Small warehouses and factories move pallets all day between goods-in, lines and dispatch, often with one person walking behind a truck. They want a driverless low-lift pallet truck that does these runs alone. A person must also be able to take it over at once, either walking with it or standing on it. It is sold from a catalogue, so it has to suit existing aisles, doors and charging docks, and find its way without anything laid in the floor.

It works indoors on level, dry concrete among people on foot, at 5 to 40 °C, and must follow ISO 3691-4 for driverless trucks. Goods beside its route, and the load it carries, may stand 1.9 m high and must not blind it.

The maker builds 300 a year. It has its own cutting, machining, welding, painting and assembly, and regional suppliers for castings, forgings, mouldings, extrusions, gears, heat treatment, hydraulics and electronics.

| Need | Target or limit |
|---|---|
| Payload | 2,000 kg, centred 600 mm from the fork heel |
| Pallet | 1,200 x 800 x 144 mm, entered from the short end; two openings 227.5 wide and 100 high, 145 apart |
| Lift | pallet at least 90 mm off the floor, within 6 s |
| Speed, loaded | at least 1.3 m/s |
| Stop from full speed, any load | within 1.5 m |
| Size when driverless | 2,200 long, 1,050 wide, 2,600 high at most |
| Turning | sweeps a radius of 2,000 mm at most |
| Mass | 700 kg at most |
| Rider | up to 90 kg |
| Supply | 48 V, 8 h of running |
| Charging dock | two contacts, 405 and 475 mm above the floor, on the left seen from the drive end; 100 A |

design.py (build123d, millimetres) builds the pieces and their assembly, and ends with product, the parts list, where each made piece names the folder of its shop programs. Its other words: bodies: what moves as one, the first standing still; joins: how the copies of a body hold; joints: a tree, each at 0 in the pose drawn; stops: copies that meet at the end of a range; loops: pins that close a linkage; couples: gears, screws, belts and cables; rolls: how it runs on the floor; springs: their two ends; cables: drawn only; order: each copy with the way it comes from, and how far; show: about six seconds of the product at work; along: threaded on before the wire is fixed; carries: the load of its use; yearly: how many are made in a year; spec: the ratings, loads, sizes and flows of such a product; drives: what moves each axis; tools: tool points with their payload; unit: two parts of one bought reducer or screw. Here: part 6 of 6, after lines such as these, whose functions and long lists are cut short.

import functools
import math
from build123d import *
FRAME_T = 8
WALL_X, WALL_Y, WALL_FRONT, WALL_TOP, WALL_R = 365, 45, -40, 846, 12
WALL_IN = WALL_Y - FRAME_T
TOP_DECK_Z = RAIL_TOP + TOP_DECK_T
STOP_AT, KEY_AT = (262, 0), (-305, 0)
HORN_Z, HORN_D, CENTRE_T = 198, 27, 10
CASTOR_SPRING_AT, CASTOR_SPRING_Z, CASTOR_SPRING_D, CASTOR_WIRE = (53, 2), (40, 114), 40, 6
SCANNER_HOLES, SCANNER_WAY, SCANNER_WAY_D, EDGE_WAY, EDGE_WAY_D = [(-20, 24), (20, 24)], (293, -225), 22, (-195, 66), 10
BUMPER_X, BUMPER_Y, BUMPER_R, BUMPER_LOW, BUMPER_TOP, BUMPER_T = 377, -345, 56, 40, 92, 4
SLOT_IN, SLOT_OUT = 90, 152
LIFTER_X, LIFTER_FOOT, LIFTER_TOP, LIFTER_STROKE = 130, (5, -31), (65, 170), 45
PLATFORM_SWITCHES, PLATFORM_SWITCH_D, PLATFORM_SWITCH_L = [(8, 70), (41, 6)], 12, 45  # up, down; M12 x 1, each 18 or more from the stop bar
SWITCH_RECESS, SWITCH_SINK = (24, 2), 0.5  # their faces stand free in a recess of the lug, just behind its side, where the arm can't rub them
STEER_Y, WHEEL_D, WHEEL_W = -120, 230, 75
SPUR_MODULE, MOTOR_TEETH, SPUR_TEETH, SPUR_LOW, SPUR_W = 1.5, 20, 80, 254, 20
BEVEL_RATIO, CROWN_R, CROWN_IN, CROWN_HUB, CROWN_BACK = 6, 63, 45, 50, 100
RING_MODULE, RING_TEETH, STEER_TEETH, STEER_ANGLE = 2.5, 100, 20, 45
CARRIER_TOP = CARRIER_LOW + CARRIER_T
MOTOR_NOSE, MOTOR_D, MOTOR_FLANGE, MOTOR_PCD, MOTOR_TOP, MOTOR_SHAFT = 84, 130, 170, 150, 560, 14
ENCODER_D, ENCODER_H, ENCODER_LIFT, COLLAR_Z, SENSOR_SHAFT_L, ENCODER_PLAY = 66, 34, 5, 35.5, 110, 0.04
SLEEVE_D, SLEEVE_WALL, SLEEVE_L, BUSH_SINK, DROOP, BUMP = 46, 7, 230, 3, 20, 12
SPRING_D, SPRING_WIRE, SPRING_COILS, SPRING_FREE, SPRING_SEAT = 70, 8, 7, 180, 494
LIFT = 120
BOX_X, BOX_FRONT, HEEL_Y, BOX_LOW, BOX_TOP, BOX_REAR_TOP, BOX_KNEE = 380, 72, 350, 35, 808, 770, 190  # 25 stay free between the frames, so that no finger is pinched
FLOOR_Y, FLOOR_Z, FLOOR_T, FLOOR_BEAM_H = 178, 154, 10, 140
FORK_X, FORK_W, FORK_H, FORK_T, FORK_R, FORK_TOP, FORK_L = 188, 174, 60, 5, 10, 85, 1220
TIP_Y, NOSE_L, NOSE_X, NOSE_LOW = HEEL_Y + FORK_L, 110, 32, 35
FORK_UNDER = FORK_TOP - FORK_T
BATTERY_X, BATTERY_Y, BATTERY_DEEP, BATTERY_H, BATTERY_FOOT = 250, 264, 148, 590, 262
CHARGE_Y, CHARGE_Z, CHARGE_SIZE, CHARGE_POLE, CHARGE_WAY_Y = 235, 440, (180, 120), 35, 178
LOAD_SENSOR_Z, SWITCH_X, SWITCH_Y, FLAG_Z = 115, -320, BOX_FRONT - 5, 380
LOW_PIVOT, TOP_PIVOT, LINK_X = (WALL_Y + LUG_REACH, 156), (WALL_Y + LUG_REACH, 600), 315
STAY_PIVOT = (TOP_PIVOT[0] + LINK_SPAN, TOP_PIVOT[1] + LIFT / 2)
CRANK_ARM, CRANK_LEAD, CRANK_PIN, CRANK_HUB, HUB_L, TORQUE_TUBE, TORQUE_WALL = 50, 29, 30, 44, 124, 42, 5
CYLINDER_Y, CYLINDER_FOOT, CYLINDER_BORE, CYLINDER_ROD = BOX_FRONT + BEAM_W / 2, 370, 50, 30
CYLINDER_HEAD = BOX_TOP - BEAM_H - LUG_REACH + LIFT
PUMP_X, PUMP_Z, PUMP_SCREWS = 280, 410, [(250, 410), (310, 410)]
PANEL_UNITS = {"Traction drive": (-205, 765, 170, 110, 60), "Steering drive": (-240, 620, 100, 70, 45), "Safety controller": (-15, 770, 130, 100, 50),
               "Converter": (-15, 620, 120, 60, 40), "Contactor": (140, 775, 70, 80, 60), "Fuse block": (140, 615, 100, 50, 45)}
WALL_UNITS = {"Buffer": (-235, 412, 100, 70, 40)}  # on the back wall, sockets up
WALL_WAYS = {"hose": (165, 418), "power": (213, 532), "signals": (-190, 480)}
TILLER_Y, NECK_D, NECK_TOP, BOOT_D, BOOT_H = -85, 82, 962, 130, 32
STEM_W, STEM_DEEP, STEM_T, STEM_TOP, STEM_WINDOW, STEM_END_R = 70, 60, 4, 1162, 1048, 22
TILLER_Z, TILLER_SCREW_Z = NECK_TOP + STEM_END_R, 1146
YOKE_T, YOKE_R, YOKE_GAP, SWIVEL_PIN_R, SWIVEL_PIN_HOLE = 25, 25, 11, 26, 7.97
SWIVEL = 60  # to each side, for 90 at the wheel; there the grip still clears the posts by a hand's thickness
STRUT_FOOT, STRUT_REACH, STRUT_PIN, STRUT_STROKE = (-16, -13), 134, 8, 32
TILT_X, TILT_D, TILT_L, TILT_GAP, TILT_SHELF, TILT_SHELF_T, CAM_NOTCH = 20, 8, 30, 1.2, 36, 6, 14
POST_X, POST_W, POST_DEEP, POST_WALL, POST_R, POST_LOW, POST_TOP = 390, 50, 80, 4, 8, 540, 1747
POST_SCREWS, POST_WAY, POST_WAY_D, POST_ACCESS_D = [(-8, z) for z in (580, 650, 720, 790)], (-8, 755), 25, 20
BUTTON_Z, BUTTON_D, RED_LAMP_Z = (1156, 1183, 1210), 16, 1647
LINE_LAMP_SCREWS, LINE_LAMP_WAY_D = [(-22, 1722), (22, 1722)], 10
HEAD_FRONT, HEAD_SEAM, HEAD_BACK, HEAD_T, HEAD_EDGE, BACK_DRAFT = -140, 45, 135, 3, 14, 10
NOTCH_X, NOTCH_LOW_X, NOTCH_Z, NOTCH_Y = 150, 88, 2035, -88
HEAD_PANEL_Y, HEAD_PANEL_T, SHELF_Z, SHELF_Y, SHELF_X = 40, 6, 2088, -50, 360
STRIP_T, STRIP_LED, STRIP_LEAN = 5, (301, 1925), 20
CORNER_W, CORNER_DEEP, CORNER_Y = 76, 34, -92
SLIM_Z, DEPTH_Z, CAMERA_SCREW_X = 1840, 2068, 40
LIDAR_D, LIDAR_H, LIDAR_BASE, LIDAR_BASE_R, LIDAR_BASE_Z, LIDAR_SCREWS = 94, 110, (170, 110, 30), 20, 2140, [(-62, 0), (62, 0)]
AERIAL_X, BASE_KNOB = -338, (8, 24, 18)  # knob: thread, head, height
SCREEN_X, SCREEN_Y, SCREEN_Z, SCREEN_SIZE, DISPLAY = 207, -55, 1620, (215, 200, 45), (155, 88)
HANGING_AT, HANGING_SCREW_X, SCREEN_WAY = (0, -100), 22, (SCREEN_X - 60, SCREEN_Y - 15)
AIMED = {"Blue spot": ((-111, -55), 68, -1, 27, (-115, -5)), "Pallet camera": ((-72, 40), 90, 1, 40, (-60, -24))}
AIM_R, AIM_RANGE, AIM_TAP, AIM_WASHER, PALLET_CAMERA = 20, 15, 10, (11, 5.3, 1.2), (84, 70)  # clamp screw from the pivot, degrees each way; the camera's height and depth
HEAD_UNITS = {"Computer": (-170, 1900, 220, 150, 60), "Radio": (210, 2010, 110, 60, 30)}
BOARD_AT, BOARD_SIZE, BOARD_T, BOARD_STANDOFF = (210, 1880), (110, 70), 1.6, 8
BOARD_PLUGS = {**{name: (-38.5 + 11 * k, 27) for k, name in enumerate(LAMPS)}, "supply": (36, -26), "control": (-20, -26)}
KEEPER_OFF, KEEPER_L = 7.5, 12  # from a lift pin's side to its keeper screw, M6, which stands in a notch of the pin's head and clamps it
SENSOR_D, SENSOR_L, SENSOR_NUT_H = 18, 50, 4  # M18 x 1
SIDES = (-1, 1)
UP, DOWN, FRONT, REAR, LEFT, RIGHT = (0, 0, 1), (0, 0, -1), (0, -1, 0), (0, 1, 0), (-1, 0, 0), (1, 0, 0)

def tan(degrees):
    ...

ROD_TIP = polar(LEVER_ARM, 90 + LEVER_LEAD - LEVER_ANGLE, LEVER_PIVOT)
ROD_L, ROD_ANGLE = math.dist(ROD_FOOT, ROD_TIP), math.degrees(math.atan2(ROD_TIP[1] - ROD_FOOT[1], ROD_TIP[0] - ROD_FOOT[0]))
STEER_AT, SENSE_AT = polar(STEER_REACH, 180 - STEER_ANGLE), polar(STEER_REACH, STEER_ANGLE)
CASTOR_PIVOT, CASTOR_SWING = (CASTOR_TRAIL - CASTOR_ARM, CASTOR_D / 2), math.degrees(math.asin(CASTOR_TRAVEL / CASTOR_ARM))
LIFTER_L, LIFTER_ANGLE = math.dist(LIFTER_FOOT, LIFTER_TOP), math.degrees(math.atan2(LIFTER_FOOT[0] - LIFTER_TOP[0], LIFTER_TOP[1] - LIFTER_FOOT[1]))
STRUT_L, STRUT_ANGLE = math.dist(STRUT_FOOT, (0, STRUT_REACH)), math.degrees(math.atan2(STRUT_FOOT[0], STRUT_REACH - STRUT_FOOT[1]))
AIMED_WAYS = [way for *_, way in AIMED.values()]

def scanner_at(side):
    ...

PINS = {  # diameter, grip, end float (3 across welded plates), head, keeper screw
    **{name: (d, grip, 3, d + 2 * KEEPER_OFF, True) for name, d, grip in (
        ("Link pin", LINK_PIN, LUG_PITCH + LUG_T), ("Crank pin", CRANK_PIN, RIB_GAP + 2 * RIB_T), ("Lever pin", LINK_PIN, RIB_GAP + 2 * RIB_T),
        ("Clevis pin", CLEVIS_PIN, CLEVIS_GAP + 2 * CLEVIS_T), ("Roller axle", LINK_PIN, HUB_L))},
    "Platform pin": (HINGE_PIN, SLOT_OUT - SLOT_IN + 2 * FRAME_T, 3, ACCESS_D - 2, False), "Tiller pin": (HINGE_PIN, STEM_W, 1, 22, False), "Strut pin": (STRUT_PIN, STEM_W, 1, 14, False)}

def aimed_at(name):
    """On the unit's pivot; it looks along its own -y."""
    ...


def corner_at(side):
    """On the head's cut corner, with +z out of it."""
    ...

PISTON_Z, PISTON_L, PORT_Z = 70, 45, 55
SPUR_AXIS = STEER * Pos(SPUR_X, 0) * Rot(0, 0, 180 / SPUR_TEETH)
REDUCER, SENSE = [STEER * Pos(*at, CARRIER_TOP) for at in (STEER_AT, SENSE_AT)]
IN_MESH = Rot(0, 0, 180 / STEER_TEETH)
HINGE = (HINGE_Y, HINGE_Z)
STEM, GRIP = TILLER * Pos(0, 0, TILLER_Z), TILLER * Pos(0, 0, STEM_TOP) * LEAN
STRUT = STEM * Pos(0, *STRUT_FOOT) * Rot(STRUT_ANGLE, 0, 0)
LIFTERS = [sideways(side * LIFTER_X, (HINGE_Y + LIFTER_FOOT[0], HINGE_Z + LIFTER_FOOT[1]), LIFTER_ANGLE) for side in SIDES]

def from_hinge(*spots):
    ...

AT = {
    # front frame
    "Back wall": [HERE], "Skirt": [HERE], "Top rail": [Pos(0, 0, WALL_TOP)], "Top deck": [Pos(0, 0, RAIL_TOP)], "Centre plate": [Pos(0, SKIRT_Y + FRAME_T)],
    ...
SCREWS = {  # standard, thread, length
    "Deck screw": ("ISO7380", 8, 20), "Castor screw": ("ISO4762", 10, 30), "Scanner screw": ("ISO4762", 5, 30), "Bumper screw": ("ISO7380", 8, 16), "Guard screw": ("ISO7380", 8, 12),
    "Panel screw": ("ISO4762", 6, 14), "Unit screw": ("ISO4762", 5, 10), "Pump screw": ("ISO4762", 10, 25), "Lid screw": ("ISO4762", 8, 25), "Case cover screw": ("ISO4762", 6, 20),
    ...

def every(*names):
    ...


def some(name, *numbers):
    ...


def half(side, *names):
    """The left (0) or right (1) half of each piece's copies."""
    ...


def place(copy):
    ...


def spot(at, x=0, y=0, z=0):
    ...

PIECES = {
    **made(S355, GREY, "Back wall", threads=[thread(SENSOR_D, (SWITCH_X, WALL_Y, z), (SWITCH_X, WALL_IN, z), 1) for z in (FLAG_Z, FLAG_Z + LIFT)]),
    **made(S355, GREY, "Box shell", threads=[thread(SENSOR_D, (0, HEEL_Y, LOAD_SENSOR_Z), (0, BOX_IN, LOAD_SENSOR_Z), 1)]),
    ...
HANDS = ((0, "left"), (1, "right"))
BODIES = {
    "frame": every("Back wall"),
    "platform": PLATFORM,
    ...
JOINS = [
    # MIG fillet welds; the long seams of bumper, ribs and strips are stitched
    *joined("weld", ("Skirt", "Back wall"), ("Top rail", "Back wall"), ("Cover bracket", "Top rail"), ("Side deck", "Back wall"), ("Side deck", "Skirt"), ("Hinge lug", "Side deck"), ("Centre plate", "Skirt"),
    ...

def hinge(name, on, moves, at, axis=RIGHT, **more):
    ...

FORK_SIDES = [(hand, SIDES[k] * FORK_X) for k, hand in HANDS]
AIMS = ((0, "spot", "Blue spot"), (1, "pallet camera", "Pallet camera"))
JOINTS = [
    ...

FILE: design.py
    {"name": "strut", "type": "slide", "on": "strut rod", "moves": "strut tube", "at": spot(STRUT), "axis": [0, -math.sin(math.radians(STRUT_ANGLE)), math.cos(math.radians(STRUT_ANGLE))], "range": [1 - STRUT_STROKE, 1]},
    hinge("platform", "frame", "platform", (0, *HINGE), range=[0, 90], holds_by="hand"),  # left by its rider, it is folded by its gas springs, with 45 N m against 32 of weight, and held up with 16
    *(hinge(f"{hand} lifter top", "frame", f"{hand} lifter tube", spot(LIFTERS[k], z=LIFTER_L)) for k, hand in HANDS),
    *({"name": f"{hand} lifter", "type": "slide", "on": f"{hand} lifter tube", "moves": f"{hand} lifter rod", "at": spot(LIFTERS[k]), "axis": list(-Plane(LIFTERS[k]).z_dir), "range": [1 - LIFTER_STROKE, 1]} for k, hand in HANDS),
    *(hinge(f"{body} aim", "frame", body, spot(aimed_at(name)), range=[-AIM_RANGE, AIM_RANGE], holds_by=[f"{name}-1", half(k, "Aim bracket")[0]]) for k, body, name in AIMS),
]
LOOPS = [
    {"between": ["ram", "fork frame"], "at": [0, CYLINDER_Y, CYLINDER_HEAD], "axis": RIGHT},
    *({"between": [f"{hand} link", "fork frame"], "at": [SIDES[k] * LINK_X, *STAY_PIVOT], "axis": RIGHT} for k, hand in HANDS),
    *({"between": [f"{hand} rod", f"{hand} lever"], "at": [x, *ROD_TIP], "axis": RIGHT} for hand, x in FORK_SIDES),
    {"between": ["strut tube", "tiller"], "at": spot(STEM, z=STRUT_REACH), "axis": RIGHT},
    *({"between": [f"{hand} lifter rod", "platform"], "at": spot(LIFTERS[k]), "axis": RIGHT} for k, hand in HANDS),
]
# Empty, the truck stands on the drive springs (3.2 kN on the drive wheel), and the castors stay on their stops. Under a pallet the castors yield, the frame
# sinks on to the spring caps, and the drive wheel takes all that is added: 6.6 kN with 2,000 kg, against 1.6 kN on each castor.
SPRINGS = [
    *({"copy": copy, "from": ["carrier", spot(place(copy))], "to": ["frame", spot(place(copy), z=SPRING_SEAT - CARRIER_TOP)]} for copy in every("Drive spring")),
    *({"copy": copy, "from": [f"{hand} castor arm", spot(place(copy))], "to": [f"{hand} castor", spot(place(copy), z=CASTOR_SPRING_Z[1] - CASTOR_SPRING_Z[0])]} for k, hand in HANDS for copy in half(k, "Castor spring")),
]


# ---- Order of assembly
def named(*items):
    return [copy for item in items for copy in (every(item) if item in AT else [item])]


def put(items, way=None, travel=60):
    """One step; items are pieces, copies or groups, with commas between them."""
    return [{"put": named(*(items.split(", ") if isinstance(items, str) else items)), **({"from": list(way), "travel": travel} if way else {})}]

def lead_in(item, *moves):
    """A way in with corners, from the place outward."""
    return [{"put": named(item) if isinstance(item, str) else item, "path": [list(move) for move in moves]}]


def fit(items, travel=None, sense=1):
    """Screws, pins, bushes and clips come along their own axes: one step for each direction."""
    steps = {}
    for copy in named(*(items.split(", ") if isinstance(items, str) else items)):
        way = tuple(round(sense * v, 4) + 0.0 for v in Plane(place(copy)).z_dir)
        steps.setdefault((way, travel or SCREWS[copy.rpartition("-")[0]][2] + 3), []).append(copy)
    return [{"put": these, "from": list(way), "travel": far} for (way, far), these in steps.items()]


def pin(name, numbers=None):
    pick = lambda piece: some(piece, *numbers) if numbers else every(piece)
    return fit(pick(name), PINS[name][1] + 12) + fit(pick(name + " circlip"), 8) + (fit(pick(name + " keeper")) if PINS[name][4] else [])


def link_pin(n, way, *moves):
    """A pin that goes in between the two frames, and its keeper screw the same way."""
    return (lead_in(f"Link pin-{n}", (way * (PINS["Link pin"][1] + 12), 0, 0), *moves) + fit(f"Link pin circlip-{n}", 8)
            + lead_in(f"Link pin keeper-{n}", (way * (KEEPER_L + 3), 0, 0), *moves))


def group(name, *steps):
    return [{"group": name, "steps": [step for several in steps for step in several]}]


def bearing(number):
    return f"Shaft bearing inner-{number}, Shaft bearing outer-{number}"


def loaded_block(k, way):
    """A bearing block with its two bearings and their spacer."""
    return group(f"block {k}", put(f"Bearing block-{k}"), put(bearing(2 * k), way, 70), put(f"Bearing spacer-{k}", way, 60), put(bearing(2 * k - 1), way, 20))


def rod_and_lever(k, hand):
    n, along = k + 1, (0, math.cos(math.radians(ROD_ANGLE)), math.sin(math.radians(ROD_ANGLE)))
    ahead = tuple(-v for v in along)
    return [*group(f"{hand} clevis", put(f"Clevis nut-{n}"), put(f"Clevis cheek-{2 * n - 1}", LEFT), put(f"Clevis cheek-{2 * n}", RIGHT)),
            *group(f"{hand} rod", put(f"Push rod-{n}"), put(f"Rod stud-{n}", ahead), put(f"Rod head-{n}", along), fit(half(k, "Rod bush"), 25), put(f"Lock nut-{n}", ahead), put(f"@{hand} clevis", ahead)),
            *group(f"{hand} roller", put(f"Roller-{n}"), *(put(f"Roller bearing inner-{j}, Roller bearing outer-{j}", way, 20) for j, way in ((2 * n - 1, LEFT), (2 * n, RIGHT))), fit(half(k, "Roller spacer"), 10)),
            *group(f"{hand} lever", put(f"Lever hub-{n}"), put(f"Lever plate-{2 * n - 1}", LEFT), put(f"Lever plate-{2 * n}", RIGHT), fit(half(k, "Lever bush"), 30),
                   put(f"@{hand} roller", DOWN, 100), pin("Roller axle", [n]), put(f"@{hand} rod", UP, 60), fit(f"Rod pin-{n}", HUB_L + 5), fit(half(k, "Rod pin screw")))]


LIFTER_SWING = 12  # a gas spring's foot swings aside on its ball while the platform goes in
ORDER = [
    # the front frame
    *put("Back wall"), *put("Top rail", UP), *put("Cover bracket", FRONT), *put("Wall rib", REAR), *put(every("Link lug")[:8] + every("Cylinder lug"), REAR, 70), *put("Side deck", FRONT, 100), *put("Skirt", FRONT, 360),
    *put("Hinge lug, Strut lug", UP, 140), *put("Stop bar", UP, 90), *put("Cover lug", UP), *put("Centre plate", FRONT), *fit("Horn", 30),
    *put("Buffer", FRONT, 400), *fit("Buffer screw", 400), *put("Guide rod", UP, 55), *fit("Guide washer", 35), *fit("Guide nut", 30),
    *(step for k, _ in HANDS for step in put(half(k, "Castor plate", "Castor fork", "Castor arm", "Castor spring", "Castor wheel"), DOWN, 130)), *fit("Castor screw"),
    *fit("Platform switch", 12, -1), *fit("Platform switch nut", 40),
    *put("Scanner-1", (-1, -1, 0), 120), *put("Scanner-2", (1, -1, 0), 120), *fit("Scanner screw"),
    *fit("Wall grommet, Deck grommet, Edge grommet", 25), *lead_in("Power pack", (0, 0, 60), (0, -400, 0)), *fit("Pump screw"), *fit("Lift switch", 55), *fit(some("Sensor nut", 1, 2), 45),
    # the drive unit, on a bench
    *group("case cover", put("Case cover"), put("Cup shim", LEFT, 15), put("Outer cup", LEFT, 20), put("Case O ring", LEFT, 12)),
    *group("bevel shaft", put("Bevel pinion"), put("Pinion shim", UP, 95), put("Pinion cone-1", UP, 95), put("Pinion spacer", UP, 80)),
    *group("case lid", put("Case lid"), put("Motor seal", UP, 15), fit("Breather", 10)),
    *group("traction motor", put("Traction stator, Traction rotor, Traction brake, Traction encoder"), put("Motor key", REAR, 15), put("Motor pinion", DOWN, 30), fit("Motor circlip", 8)),
    *loaded_block(1, DOWN),
    *group("carrier", put("Carrier"), put("Guide sleeve", UP), fit("Guide bush", 35), fit("Block dowel", 15), put("@block 1", UP, 20), fit("Steering block screw"), put("Sensor pinion", DOWN, 130), fit("Shaft circlip-1", 55),
           put("Encoder-1, Encoder hub-1, Encoder coupling-1", UP, 55), fit("Encoder screw-1, Encoder screw-2, Collar screw-1"), put("Steering motor, Steering output", UP, 80), fit("Reducer screw"),
           put("Steering key", tuple(Plane(REDUCER * IN_MESH).y_dir), 15), put("Steering pinion", DOWN, 30), fit("Steering circlip", 8)),
    *group("drive unit", put("Gear case"), put("Wheel seal", RIGHT, 100), put("Inner cup", RIGHT, 100), put("Bore circlip-1", UP, 80), put("Bore circlip-2", UP, 55),
           lead_in("Pinion cup-1", (0, 0, -60), (70, 0, 0)), put("Pinion cup-2", UP, 55), lead_in("@bevel shaft", (0, 0, -105), (70, 0, 0)), put("Pinion cone-2", UP, 55),
           put("Spur key", tuple(Plane(SPUR_AXIS).y_dir), 8), put("Spur wheel", UP, 45), fit("Pinion nut", 10),
           put("Wheel shaft", LEFT, 125), put("Inner cone", RIGHT, 100), put("Crown spacer", RIGHT, 80), put("Crown key", UP, 10),
           put("Crown wheel", RIGHT, 50), put("Outer cone", RIGHT, 25), put("Shaft washer", RIGHT, 10), fit("Shaft screw"), put("@case cover", RIGHT, 40), fit("Case cover screw"),
           put("Drive wheel", LEFT, 80), fit("Wheel screw"), fit("Plug ring", 5), fit("Oil plug", 10), put("Case dowel", UP, 15), put("@case lid", UP, 25), fit("Lid screw"),  # the lid lies on liquid gasket
           put("Steering ring", UP, 20), put("Slewing inner, Slewing outer", UP, 20), fit("Ring screw"),
           put("@carrier", UP, 60), fit("Carrier screw"), put("@traction motor", UP, 125), fit("Motor screw")),
    *lead_in("@drive unit", (0, 0, 298), (0, -480, 0)),  # the guide nuts then get 280 N m
    *put("Drive spring", UP, 140), *fit(half(0, "Wear washer"), 10), *fit(half(1, "Wear washer"), 10), *put("Spring cap", UP, 100), *fit("Spring cap screw"),
    # the control units
    *lead_in("Control panel", (0, -5, 0), (0, 0, -25), (0, -76, 0), (-700, 0, 0)), *fit("Panel screw"),
    *lead_in("Converter", (0, -5, 0), (0, 0, 110), (0, -350, 0)), *lead_in("Traction drive", (0, -5, 0), (0, 0, -20), (0, -350, 0)),
    *put("Steering drive, Safety controller, Contactor, Fuse block", FRONT, 350), *fit("Unit screw"),
    # the fork frame and its linkage
    *(step for k, hand in HANDS for step in rod_and_lever(k, hand)),
    *group("crank", put("Torque tube"), put("Bell crank-1", LEFT), put("Bell crank-2", RIGHT), put("Crank hub-1", LEFT, 90), put("Crank hub-2", RIGHT, 90),
           put("Clevis boss-1", LEFT), put("Clevis boss-2", RIGHT), fit("Crank bush", 35), fit("Clevis bush, Link bush-1, Link bush-2", 30)),
    *(step for k, hand in HANDS for step in group(f"{hand} link", put(f"Upper link-{k + 1}"), fit(some("Link bush", 3 + k, 5 + k), 30))),
    *group("fork frame", put("Box shell"), put("Fork", DOWN, 70), put("Fork rib", DOWN, 160), put("Fork strip", DOWN), put("Fork tip", REAR), put("Fork nose", DOWN),
           put("Box floor", FRONT, 300), put("Floor beam", FRONT, 130), put("Link stay", FRONT, 300), put("Box beam", UP, 90), put("Link lug-9, Link lug-10", DOWN), put("Switch flag", FRONT), fit("Tip sensor, Load sensor", 55), fit(some("Sensor nut", 3, 4, 5), 50),
           put("@crank", FRONT, 220), pin("Crank pin"), put("@left lever, @right lever", DOWN, 120), pin("Lever pin"), pin("Clevis pin"),
           put("@left link, @right link", FRONT, 220), pin("Link pin", (5, 6)), put("Charge plate, Charge strip", LEFT, 20), fit("Charge screw")),
    *put("Cylinder barrel, Cylinder rod", REAR, 80), *pin("Link pin", [7]), *put("Link shim", REAR, 70), *put("@fork frame", REAR, 120),  # grease holds the shims on their lugs
    *(step for k, _ in HANDS for step in link_pin(k + 1, -SIDES[k], (0, 70, -40), (0, 0, -150))),
    *(step for k, _ in HANDS for step in link_pin(k + 3, -SIDES[k], (0, 130, 0), (0, 0, 400))),
    *link_pin(8, 1, (0, 70, 0), (0, 0, 170)), *fit("Box plug", 15),
    *put("Battery", UP, 680), *fit("Battery screw"), *put("Battery lid", UP, 90), *fit("Battery lid screw"),
    # top deck and tiller
    *loaded_block(2, UP),
    *group("yoke", put("Tiller spindle"), put("Yoke cheek", UP), fit("Yoke bush", 25), put("Swivel stop pin", DOWN, 20), put("Strut rod, Strut tube", UP, 60), fit("Yoke pin", 65)),
    *group("top deck", put("Top deck"), put("@block 2", DOWN, 20), fit("Tiller block screw"), put("Wave washer", UP, 10), put("Drag ring", UP, 10), put("@yoke", UP, 130), fit("Shaft circlip-2", 55),
           put("Encoder-2, Encoder hub-2, Encoder coupling-2", DOWN, 55), fit("Encoder screw-3, Encoder screw-4, Collar screw-2"), put("Stop button, Stop button head", UP, 55), put("Key switch", UP, 55), fit("Panel nut", 50)),
    *put("@top deck", UP, 130), *fit("Deck screw"),
    # gantry and head
    *group("head front", put("Head front"), put("Strip lens", FRONT, 10), put("Corner lens", FRONT, 60), put("Number plate", FRONT, 10), fit("White LED strip", 10), fit("Green LED strip", 60),
           put("Slim camera, Depth camera", FRONT, 60), fit("Large washer", 5), fit("Camera screw")),
    *group("screen", put("Screen, Display"), put("Screen bracket", REAR, 20), fit("Screen screw")),
    *group("gantry", put("Head floor"), put("Left post, Right post", DOWN), put("Gusset", DOWN), put("Head panel, Shell cleat", UP), fit("Head grommet, Floor grommet", 10), fit("Post button, Red lamp", 30), fit("Line lamp", 20), fit("Line lamp screw"),
           put("Aim bracket", DOWN), fit("Aim bracket screw"), put("Blue spot, Spot lens", DOWN), put("Pallet camera", DOWN, 80), fit("Aim washer", 5), fit("Aim screw"),
           put("Hanging camera", DOWN), fit("Hanger screw"), put("@screen", DOWN), fit("Bracket screw"),
           put("Computer, Radio", FRONT, 30), fit("Head unit screw"), fit("Board standoff", 10), put("Lamp board", FRONT, 20), fit("Board screw"), fit("Rear pillar, Front pillar", 15), fit("Pillar screw"),
           put("Lidar column", UP, 30), fit("Column screw"), put("Lidar base", UP, 20), fit("Base screw"), fit("Base knob", 15), put("Lidar foot, Lidar dome", UP, 20), fit("Lidar screw"),
           put("Aerial", UP, 40), put("@head front", FRONT, 220), put("Head rear", REAR, 130), fit("Shell collar", 6), fit("Shell screw, Side screw")),
    *put("@gantry", UP, 420), *put("Post nut", FRONT, 50), *fit("Post screw", 80), *fit("Post grommet", 18, -1),
    # covers
    *(step for k, _ in HANDS for step in lead_in(half(k, "Lifter anchor", "Lifter tube", "Lifter rod", "Lifter stud"), (-SIDES[k] * LIFTER_SWING, 0, 0), Plane(LIFTERS[k]).z_dir * 120, (0, 0, 450))),
    *put("Front cover", FRONT, 300), *fit("Cover cap", 45), *fit("Cover screw", 50), *fit("Cap plug", 12), *put("Boot", UP, 260),
    *group("stem", put("Tiller stem"), put("Stem back", REAR), put("Switch shelf", UP, 150), put("Tiller switch", UP, 160), put("Switch nut", UP, 140)),
    *put("@stem", UP, 180), *pin("Tiller pin"), *put("Strut spacer", UP, 60), *pin("Strut pin"),
    *put("Tiller head, Belly button, Horn key, Throttle wing, Lift key", UP, 40), *fit("Tiller screw"),
    *group("platform", put("Platform skin"), put("Platform arm, Inner platform arm", REAR), put("Platform rim", REAR), put("Platform tread", REAR)),
    {**put("@platform", FRONT, 80)[0], "aside": {copy: [-SIDES[k] * LIFTER_SWING, 0, 0] for k, _ in HANDS for copy in half(k, "Lifter rod", "Lifter stud")}},
    *fit("Platform pin", 260), *fit("Platform pin circlip", 8),
    *group("bumper", put("Bumper plate"), put("Bumper rail", DOWN), put("Bumper strap, Scanner sill", UP), put("Safety edge", DOWN)), *put("@bumper", FRONT, 200), *fit("Bumper screw"),
    *(step for k, hand in HANDS for step in group(f"{hand} guard", put(f"Scanner guard-{k + 1}"), put(f"Guard cap-{k + 1}", UP))),
    *put("@left guard", (-1, -1, 0)), *put("@right guard", (1, -1, 0)), *fit("Guard screw"),
]

# ---- Cables
def lead(d, *route, colour="black"):
    """A cable through corners, each rounded. A body's name stands before the first corner that it holds; the cable hangs free round that corner."""
    corners, body = [], "frame"
    for item in route:
        if isinstance(item, str):
            body = item
        else:
            corners.append((body, Vector(*item)))
    legs = [b - a for (_, a), (_, b) in zip(corners, corners[1:])]
    backs = [0, *(3.2 * d * tan(a.get_angle(b) / 2) for a, b in zip(legs, legs[1:])), 0]
    point = lambda holder, at, way: [holder, [round(v, 1) for v in at], [round(v, 3) for v in way.normalized()]]
    through = [point(*corners[0], legs[0])]
    for k in range(1, len(legs)):
        (before, _), (holder, at), back = corners[k - 1], corners[k], backs[k]
        if holder != before:
            back = min(legs[k - 1].length - backs[k - 1], legs[k].length - backs[k + 1]) - 2
        through += [point(before, at - legs[k - 1].normalized() * back, legs[k - 1]), point(holder, at + legs[k].normalized() * back, legs[k])]
    return {"d": d, "finish": f"{colour} rubber", "through": [*through, point(*corners[-1], legs[-1])]}


def socket(unit, x, y, drop):
    """From the sockets under a control unit, straight down."""
    _, z, _, high, _ = {**PANEL_UNITS, **HEAD_UNITS}[unit]
    return [(x, y, z - high / 2 - 8), (x, y, z - high / 2 - 8 - drop)]


def into(unit, x, y, drop):
    return socket(unit, x, y, drop)[::-1]


def from_buffer(x, y, up_to):
    """From the sockets on top of the buffer, straight up."""
    _, z, _, high, _ = WALL_UNITS["Buffer"]
    return [(x, y, z + high / 2 + 8), (x, y, up_to)]


DUCT_Z, HEAD_DUCT_Z, FUSE_TOP = 692, 1795, PANEL_UNITS["Fuse block"][1] + PANEL_UNITS["Fuse block"][3] / 2
BATTERY_FACE, BATTERY_PLUG_Z = BATTERY_Y - BATTERY_DEEP / 2 - 22, LIFT + FLOOR_Z + FLOOR_T + 440
LOOP_FRONT, LOOP_BACK, TIP_Z, RIB_SIDE = WALL_Y + 31, WALL_Y + 91, LIFT + (NOSE_LOW + FORK_UNDER) / 2, FORK_X - 76.5


def from_controller(x, lane):
    return [*socket("Safety controller", x, 12, 20), (x, lane, DUCT_Z)]


def from_computer(x, lane):
    return [*socket("Computer", x, 12, 22), (x, lane, HEAD_DUCT_Z)]


def from_board(plug, lane):
    x, z = [a + b for a, b in zip(BOARD_AT, BOARD_PLUGS[plug])]
    return [(x, HEAD_PANEL_Y - HEAD_PANEL_T - BOARD_STANDOFF - BOARD_T, z), (x, lane, z)]


def loop(x, way, low):
    """Through the back wall and down into the loop that hangs between the frames."""
    z = WALL_WAYS[way][1]
    return [(x, LOOP_FRONT, z), (x, LOOP_FRONT, low), (x, LOOP_BACK, low)]


def fork_signal(k):
    """From the controller to the top of the loop, on the fork frame."""
    x, lane = WALL_WAYS["signals"][0] - 12 + 8 * k, -58 + 6 * k
    return [*from_controller(-35 - 8 * k, lane), (x, lane, DUCT_Z), (x, lane, WALL_WAYS["signals"][1]), *loop(x, "signals", 420), "fork frame", (x, LOOP_BACK, 640)]


def under_floor(k):
    x, y = -60 + 8 * k, FLOOR_Y - 6
    return [*fork_signal(k), (x, y, 640), (x, y, 265), (x, 250, 265)]


def up_post(side, y):
    return [(side * 330, y, POST_WAY[1]), (side * (POST_X + 10), y, POST_WAY[1])]


def to_aimed(body, name, back, d, *route):
    """Down through the head's floor, and from there in a free bow into the back of an aimed unit."""
    cable, at = lead(d, *route, (*AIMED[name][4], 1785), (*AIMED[name][4], POST_TOP - 2)), aimed_at(name)
    return {**cable, "through": [*cable["through"], [body, spot(at, y=back), [round(-v, 3) for v in Plane(at).y_dir]]]}


def button_lead(side, k, x, lane):
    """Each button's own lead runs loose in the post, and turns with it while it is screwed in."""
    step = 3.2 * (k - 1)
    up, way, post_x = side * (330 - step), POST_WAY[1] - step, side * (POST_X + step)
    return lead(3, *from_controller(x + step, lane), (up, lane, DUCT_Z), (up, 0, 715), (up, 0, way), (post_x, 0, way), (post_x, 0, BUTTON_Z[k]), (post_x, 24 - POST_DEEP / 2, BUTTON_Z[k]), colour="grey")


# Rails
#   48 V from the battery (51.2 V, 106 Ah, 150 A fuse in its case) to the fuse block's live and negative buses, on 16 mm2. No pole lies on the frame.
#     Live bus: 15 A to the converter (7 A); 125 A through the contactor and back to the switched bus.
#     Switched bus: 100 A to the traction drive (35 A, 120 A for seconds); 30 A to the steering drive (10 A, 30 A peak); 40 A to the power pack (22 A).
#   48 V from the charge plate to the battery's charging port, 100 A on 16 mm2. The BMS keeps the port dead until a charger is docked.
#   24 V from the converter, which the key's first contact turns on, 12 A: lamps 1 A, and the buffer.
#   24 V from the buffer, 10.7 A: to the safety controller (itself and its sensors 3 A, head 5 A, lowering valve 0.8 A, contactor coil 0.4 A) and to the traction drive (logic 0.3 A, brake 1.2 A).
#     With the key off, the BMS tripped or a fuse blown, it carries them through the stop: 1.2 s take 310 of its 800 J. The truck doesn't start until it is charged.
# Drives
#   Traction motor: three 10 mm2 phases from the traction drive, which also switches the brake and reads the two-channel encoder, each on its own cable.
#   Steering motor and its encoder: one hybrid cable from the steering drive. Pump motor: through the pack's relay; relay and lowering valve are switched by the controller.
# Safety controller, one cable each
#   Both channels of the stop button, both scanners, the safety edge, the key's second contact and the buffer's power-fail output (in its supply cable). Any of them drops the contactor
#   (its mirror contact is read back) and the pump's relay, takes the torque off both drives by their own leads, and closes the brake's first stage, 6 N m: 1.4 kN at the floor,
#   against 1.65 kN that lift the rollers of the empty truck with a rider of 90 kg. All 16 N m follow when the encoder stands still (0.9 s from full speed), after 1.2 s at the latest;
#   with over 300 kg on the forks (the pack's pressure switch) they come at once.
#   The skirt hides a wedge of 13 degrees along each flank from the scanners, so the truck sets off and turns about its rollers at 0.3 m/s, with horn and line lamps on.
#   Both platform switches: the truck drives itself only with the platform up, by hand with it up or held down by a rider (the blue spot is then off), and not at all in between.
#   Steering encoder (multi-turn: 2.5 turns from lock to lock), tiller encoder and tiller head (CAN; the tiller switch plugs into it), both lift switches, both tip sensors, the load sensor,
#   the battery's BMS, the horn and each of the posts' buttons.
# Head
#   24 V and Ethernet go up the left post to the computer, which feeds the lidar, the four cameras, the screen and the radio. 24 V goes up the right post to the lamp board, which switches every lamp.
# The ties that bundle the cables and take the pull off their plugs are left out
CABLES = [
    # 48 V
    *(lead(9, *socket("Fuse block", x - 39, -6, 50), (x, 20, WALL_WAYS["power"][1]), *loop(x, "power", 470), "fork frame", (x, LOOP_BACK, BATTERY_PLUG_Z), (x, BATTERY_FACE, BATTERY_PLUG_Z), colour=colour)
      for x, colour in ((WALL_WAYS["power"][0] - 8, "red"), (WALL_WAYS["power"][0] + 8, "black"))),
    *(lead(9, (x, y, FUSE_TOP), socket("Contactor", x, y, 0)[0], colour="red") for x, y in ((142, 8), (154, -8))),
    *(lead(9, (119, y, FUSE_TOP), (119, y, 672), *into("Traction drive", -135, y, 30), colour=colour) for y, colour in ((-11, "red"), (0, "black"))),
    lead(8, *socket("Fuse block", 105, 19, 33), *into("Steering drive", -205, 19, 28)),
    lead(6, *socket("Fuse block", 115, 0, 22), *into("Converter", 30, 0, 22)),
    lead(11, (170, 5, FUSE_TOP), (170, 5, 688), (PUMP_X, -25, 688), (PUMP_X, -25, PUMP_Z + 200)),
    *(lead(9, "fork frame", (FRAME_T + 2 - BOX_X, CHARGE_WAY_Y, z), (x, CHARGE_WAY_Y, z), (x, CHARGE_WAY_Y, BATTERY_PLUG_Z - 40), colour=colour)
      for x, z, colour in ((-220, LIFT + CHARGE_Z + CHARGE_POLE, "red"), (-205, LIFT + CHARGE_Z - CHARGE_POLE, "black"))),
    # motors
    *(lead(8, *socket("Traction drive", x, -15, 30), (x, y, 672), "carrier", (x, y, 536), (-MOTOR_D / 2 - 22, y, 536), colour="orange") for x, y in ((-272, -135), (-260, -120), (-248, -105))),
    lead(5, *socket("Traction drive", -230, -15, 24), (-230, STEER_Y, 678), "carrier", (-230, STEER_Y, 590), (-60, STEER_Y, 590)),
    lead(6, *socket("Traction drive", -210, -15, 24), (-210, STEER_Y, 678), "carrier", (-210, STEER_Y, 622), (-29, STEER_Y, 622), colour="green"),
    lead(8, *socket("Steering drive", -235, -3, 0)[:1], "carrier", (-235, -3, 505), (STEER_AT[0] - 29, -3, 505), colour="orange"),
    # 24 V and the controller's outputs
    lead(6, *socket("Converter", -60, 24, 18), (-60, 30, 520), *from_buffer(-240, 28, 520)[::-1]),
    lead(6, *from_buffer(-272, 8, 510), (-304, 8, 555), (-304, 8, 684), (-100, 8, 684), *into("Safety controller", -58, 20, 28)),
    lead(4, *from_buffer(-262, 16, 510), (-298, 16, 560), (-298, 16, 676), *into("Traction drive", -268, 16, 26), colour="red"),
    lead(4, *socket("Safety controller", -70, 22, 14), (-100, 22, 698), (-120, 22, 686), *into("Traction drive", -165, 22, 16), colour="grey"),
    lead(4, *socket("Traction drive", -145, 2, 145), *into("Steering drive", -215, 2, 20), colour="grey"),
    lead(4, *from_controller(-71, -24), (-160, -24, DUCT_Z), (-160, -24, 548), *into("Steering drive", -223, -8, 29), colour="yellow"),
    lead(4, *socket("Safety controller", 38, 22, 14), *into("Contactor", 130, 22, 29), colour="grey"),
    lead(4, *from_controller(13, -50), (PUMP_X, -50, DUCT_Z), (PUMP_X, -145, DUCT_Z), (PUMP_X, -145, PUMP_Z), (PUMP_X, WALL_IN - 160, PUMP_Z), colour="grey"),
    lead(4, *from_controller(1, -62), (270, -62, DUCT_Z), (270, -235, DUCT_Z), (270, -235, 430), (70, -244, 430), (70, -244, 322), (0, -289, 322), (0, -289, HORN_Z + HORN_D / 2), colour="grey"),
    # the controller's inputs
    lead(5, *from_controller(25, -38), (STOP_AT[0], -38, DUCT_Z), (*STOP_AT, 740), (*STOP_AT, TOP_DECK_Z - 47), colour="yellow"),
    lead(4, *socket("Converter", -50, 0, 22), (-50, -30, 560), (KEY_AT[0], -30, 560), (KEY_AT[0], -30, 700), (*KEY_AT, 740), (*KEY_AT, TOP_DECK_Z - 47), colour="grey"),
    lead(4, *socket("Safety controller", -55, -6, 15), (-55, -36, DUCT_Z + 5), (KEY_AT[0] + 6, -36, DUCT_Z + 5), (KEY_AT[0] + 6, KEY_AT[1], 745), (KEY_AT[0] + 6, KEY_AT[1], TOP_DECK_Z - 47), colour="yellow"),
    *(lead(5, *from_controller(x, lane), (side * SCANNER_WAY[0], lane, DUCT_Z), (side * SCANNER_WAY[0], SCANNER_WAY[1], DUCT_Z), (side * SCANNER_WAY[0], SCANNER_WAY[1], 136), spot(scanner_at(side), 0, 34, 136), colour="yellow")
      for side, x, lane in ((-1, -23, -70), (1, 7, -56))),
    lead(4, *from_controller(-29, -64), (-299, -64, DUCT_Z), (-299, -222, DUCT_Z), (-299, -222, EDGE_WAY[1]), (-345, *EDGE_WAY), (-BUMPER_X, *EDGE_WAY), colour="yellow"),
    *(lead(4, *from_controller(x, lane), (SWITCH_X, lane, DUCT_Z), (SWITCH_X, lane, z), (SWITCH_X, SWITCH_Y - SENSOR_L, z), colour="grey") for x, lane, z in ((-66, -34, FLAG_Z + LIFT), (-62, -76, FLAG_Z))),
    lead(5, *from_controller(37, -28), "carrier", (37, -28, 445), (73.7, -20.5, 445), colour="grey"),
    lead(5, *from_controller(-17, -40), (-60, TILLER_Y, DUCT_Z), (-60, TILLER_Y, 780), (-ENCODER_D / 2, TILLER_Y, 780), colour="grey"),
    lead(5, *socket("Safety controller", 0, 0, 20), (0, TILLER_Y, DUCT_Z), "swivel", (0, TILLER_Y + 1, 860), (0, TILLER_Y + 2, NECK_TOP + 5), (0, TILLER_Y + 17, TILLER_Z - 2),
         "tiller", (0, TILLER_Y + 17, 1040), (22, TILLER_Y + 17, 1075), (0, TILLER_Y + 17, 1110), (0, TILLER_Y + 17, STEM_TOP - 30)),
    lead(3, "tiller", (TILT_X, TILLER_Y, TILLER_Z + YOKE_R + TILT_GAP + TILT_L), (TILT_X, TILLER_Y, 1060), (TILT_X, TILLER_Y - 14, 1090), (TILT_X, TILLER_Y - 14, STEM_TOP - 30), colour="grey"),
    *(button_lead(side, k, x, lane) for side, x, lane in ((-1, -11, -82), (1, 19, -44)) for k in range(len(BUTTON_Z))),
    *(lead(4, *from_controller(x, lane), (down, lane, DUCT_Z), (down, -230, DUCT_Z), (down, -230, z), (-225, y, z), (-SLOT_OUT - SWITCH_SINK - PLATFORM_SWITCH_L, y, z), colour="yellow")
      for (y, z), x, lane, down in zip(from_hinge(*PLATFORM_SWITCHES), (-26, -32), (-88, -30), (-262, -254))),
    # fork frame
    *(lead(4, *under_floor(k), (-60 + 8 * k, 305, TIP_Z + 8), (side * RIB_SIDE, 305, TIP_Z + 8), (side * RIB_SIDE, TIP_Y - 130, TIP_Z + 8), (side * FORK_X, TIP_Y - 68, TIP_Z), (side * FORK_X, TIP_Y - SENSOR_L, TIP_Z), colour="grey")
      for k, side in enumerate(SIDES)),
    lead(4, *under_floor(2)[:-1], (-44, 215, 265), (0, 275, LIFT + LOAD_SENSOR_Z), (0, HEEL_Y - SENSOR_L, LIFT + LOAD_SENSOR_Z), colour="grey"),
    lead(5, *fork_signal(3)[:-1], (-178, LOOP_BACK, BATTERY_PLUG_Z), (-178, BATTERY_FACE, BATTERY_PLUG_Z), colour="grey"),
    # up the posts
    lead(8, *socket("Safety controller", -5, -8, 30), (-5, -92, 682), (-330, -92, 682), (-330, -92, POST_WAY[1]), *up_post(-1, -13), (-POST_X - 10, -13, 1785), *into("Computer", -265, -13, 32)),
    lead(6, *socket("Converter", 10, 5, 22), (10, -38, 560), (200, -38, 560), (200, -38, POST_WAY[1]), (250, -38, POST_WAY[1]), *up_post(1, -13), (POST_X + 10, -13, 1819), *from_board("supply", -13)[::-1]),
    # head
    lead(5, *from_computer(-90, -40), (190, -40, HEAD_DUCT_Z), *from_board("control", -40)[::-1], colour="grey"),
    lead(5, *from_computer(-80, -32), (120, -32, HEAD_DUCT_Z), (120, -32, 1950), (170, 20, 1950), socket("Radio", 170, 20, 0)[0], colour="grey"),
    lead(4, *socket("Radio", 185, 20, 14), (185, -40, 1958), (185, -40, 2040), (AERIAL_X, -40, 2040), (AERIAL_X, 0, 2040), (AERIAL_X, 0, SHELF_Z - 10)),
    lead(6, *socket("Computer", -72, 24, 22), (0, 0, HEAD_DUCT_Z), (0, 0, LIDAR_BASE_Z + LIDAR_BASE[2])),
    lead(5, *from_computer(-100, -60), (0, -60, HEAD_DUCT_Z), (0, -60, DEPTH_Z), (0, NOTCH_Y, DEPTH_Z)),
    lead(5, *from_computer(-120, -80), (0, -80, HEAD_DUCT_Z), (0, -80, SLIM_Z), (0, HEAD_FRONT, SLIM_Z)),
    lead(5, *from_computer(-130, -100), (*HANGING_AT, HEAD_DUCT_Z), (*HANGING_AT, POST_TOP)),
    to_aimed("pallet camera", "Pallet camera", PALLET_CAMERA[1] / 2, 5, *socket("Computer", -72, -5, 10)),
    lead(5, *from_computer(-110, SCREEN_WAY[1]), (*SCREEN_WAY, HEAD_DUCT_Z), (*SCREEN_WAY, SCREEN_Z + SCREEN_SIZE[1] / 2)),
    # lamps
    to_aimed("spot", "Blue spot", 30, 4, *from_board("spot", -48), (AIMED_WAYS[0][0], -48, 1860), (AIMED_WAYS[0][0], -48, 1815)),
    lead(4, *from_board("red", -25), (385, -25, 1880), (385, 0, 1790), (385, 0, RED_LAMP_Z), (385, 24 - POST_DEEP / 2, RED_LAMP_Z)),
    *(cable for side, hand in zip(SIDES, ("left", "right")) for cable in (
        lead(4, *from_board(f"{hand} line", -55), (side * 394, -55, 1880), (side * 394, 0, 1800), (side * 394, 0, LINE_LAMP_SCREWS[0][1]), (side * (POST_X + POST_W / 2), 0, LINE_LAMP_SCREWS[0][1])),
        lead(4, *from_board(f"{hand} white", -100), (side * STRIP_LED[0], -100, STRIP_LED[1]), (side * STRIP_LED[0], HEAD_FRONT + HEAD_T + 3, STRIP_LED[1]), colour="white"),
        lead(4, *from_board(f"{hand} green", -72), (side * 300, -72, 2000), spot(corner_at(side), 0, -72, -CORNER_DEEP / 2), spot(corner_at(side), 0, HEAD_FRONT + 4, -CORNER_DEEP / 2), colour="white"))),
    # the hydraulic hose, DN6, from the power pack to the cylinder
    lead(13, (PUMP_X - 62, WALL_IN - 80, PUMP_Z), (WALL_WAYS["hose"][0] - 1, WALL_IN - 80, PUMP_Z), "barrel", (WALL_WAYS["hose"][0], CYLINDER_Y, CYLINDER_FOOT + PORT_Z), (42, CYLINDER_Y, CYLINDER_FOOT + PORT_Z)),
]

product = {
    "name": "Driverless pallet truck",
    "yearly": 300,
    "pieces": PIECES,
    "bodies": BODIES,
    "joins": JOINS,
    "joints": JOINTS,
    "loops": LOOPS,
    "springs": SPRINGS,
    "stops": [{"joint": "suspension", "at": -DROOP, "between": ["Guide sleeve-1", "Guide rod-1"]}, {"joint": "suspension", "at": BUMP, "between": ["Guide sleeve-1", "Spring cap-1"]},
              *({"joint": "lift", "at": at, "between": ["Cylinder rod-1", "Cylinder barrel-1"]} for at in (-LIFT, 0)),
              *({"joint": "tiller swivel", "at": at, "between": ["Swivel stop pin-1", "Top deck-1"]} for at in (-SWIVEL, SWIVEL)),
              *({"joint": f"{hand} castor arm", "at": at, "between": half(k, "Castor arm", "Castor fork")} for k, hand in HANDS for at in (0, CASTOR_SWING)),
              *({"joint": "tiller", "at": at, "between": ["Tiller stem-1", "Tiller spindle-1"]} for at in (0, 90)),
              *({"joint": "platform", "at": at, "between": ["Platform arm-1", "Stop bar-1"]} for at in (0, 90)),
              *({"joint": f"{body} aim", "at": side * AIM_RANGE, "between": [half(k, "Aim screw")[1], half(k, "Aim bracket")[0]]} for k, body, _ in AIMS for side in SIDES)],
    "couples": [{"follows": "bevel shaft", "drive": "traction", "ratio": BEVEL_RATIO, "between": ["Bevel pinion-1", "Crown wheel-1"], "unit": True},
                {"follows": "traction rotor", "drive": "bevel shaft", "ratio": -SPUR_TEETH / MOTOR_TEETH, "between": ["Motor pinion-1", "Spur wheel-1"]},
                {"follows": "steering shaft", "drive": "steering", "ratio": -RING_TEETH / STEER_TEETH, "between": ["Steering pinion-1", "Steering ring-1"]},
                {"follows": "sensor shaft", "drive": "steering", "ratio": -RING_TEETH / STEER_TEETH, "between": ["Sensor pinion-1", "Steering ring-1"]}],
    # Traction: 4.8 N m x 24 x 0.94, 1.5 m/s. Steering: 1.27 N m x 250 x 0.75. Lift: 133 bar on a 50 bore at 2.8 l/min, relief at 153 bar.
    "drives": [{"joint": "traction", "by": ["Traction stator-1", "Traction rotor-1"], "rated": 108, "peak": 320, "speed": 750, "brake": True, "with": "steering"},
               {"joint": "steering", "by": ["Steering motor-1", "Steering output-1"], "rated": 230, "peak": 460, "speed": 72},
               {"joint": "lift", "by": ["Cylinder barrel-1", "Cylinder rod-1"], "rated": 26000, "peak": 30000, "speed": 24, "brake": True}],  # the pack's check valve holds the load, not a brake
    "tools": [{"on": "Fork-1", "at": [0, HEEL_Y + 600, FORK_TOP + LIFT], "payload_kg": 2000}],
    "rolls": {"along": FRONT, "driven_by": "traction",
              "wheels": [["traction", "Drive wheel-1"], *([f"{hand} roller", f"Roller-{k + 1}"] for k, hand in HANDS), *([f"{hand} castor wheel", f"Castor wheel-{k + 1}"] for k, hand in HANDS)]},
    "carries": [{"on": every("Fork"), "newtons": 19620}],
    "cables": CABLES,
    "order": ORDER,
    "show": [{"move": {"lift": -LIFT}, "seconds": 1}, {"move": {"traction": -300}, "seconds": 1.2}, {"move": {"lift": 0}, "seconds": 1.2}, {"light": True, "move": {"traction": 0}, "seconds": 1.2},
             {"move": {"steering": 90, "tiller swivel": SWIVEL}, "seconds": 0.8}, {"move": {"steering": 0, "tiller swivel": 0}, "seconds": 0.6}, {"move": {"platform": 90, "tiller": 45}, "seconds": 1}],
    "spec": {"grams": 600000, "volts": 48, "run_hours": 8},
}
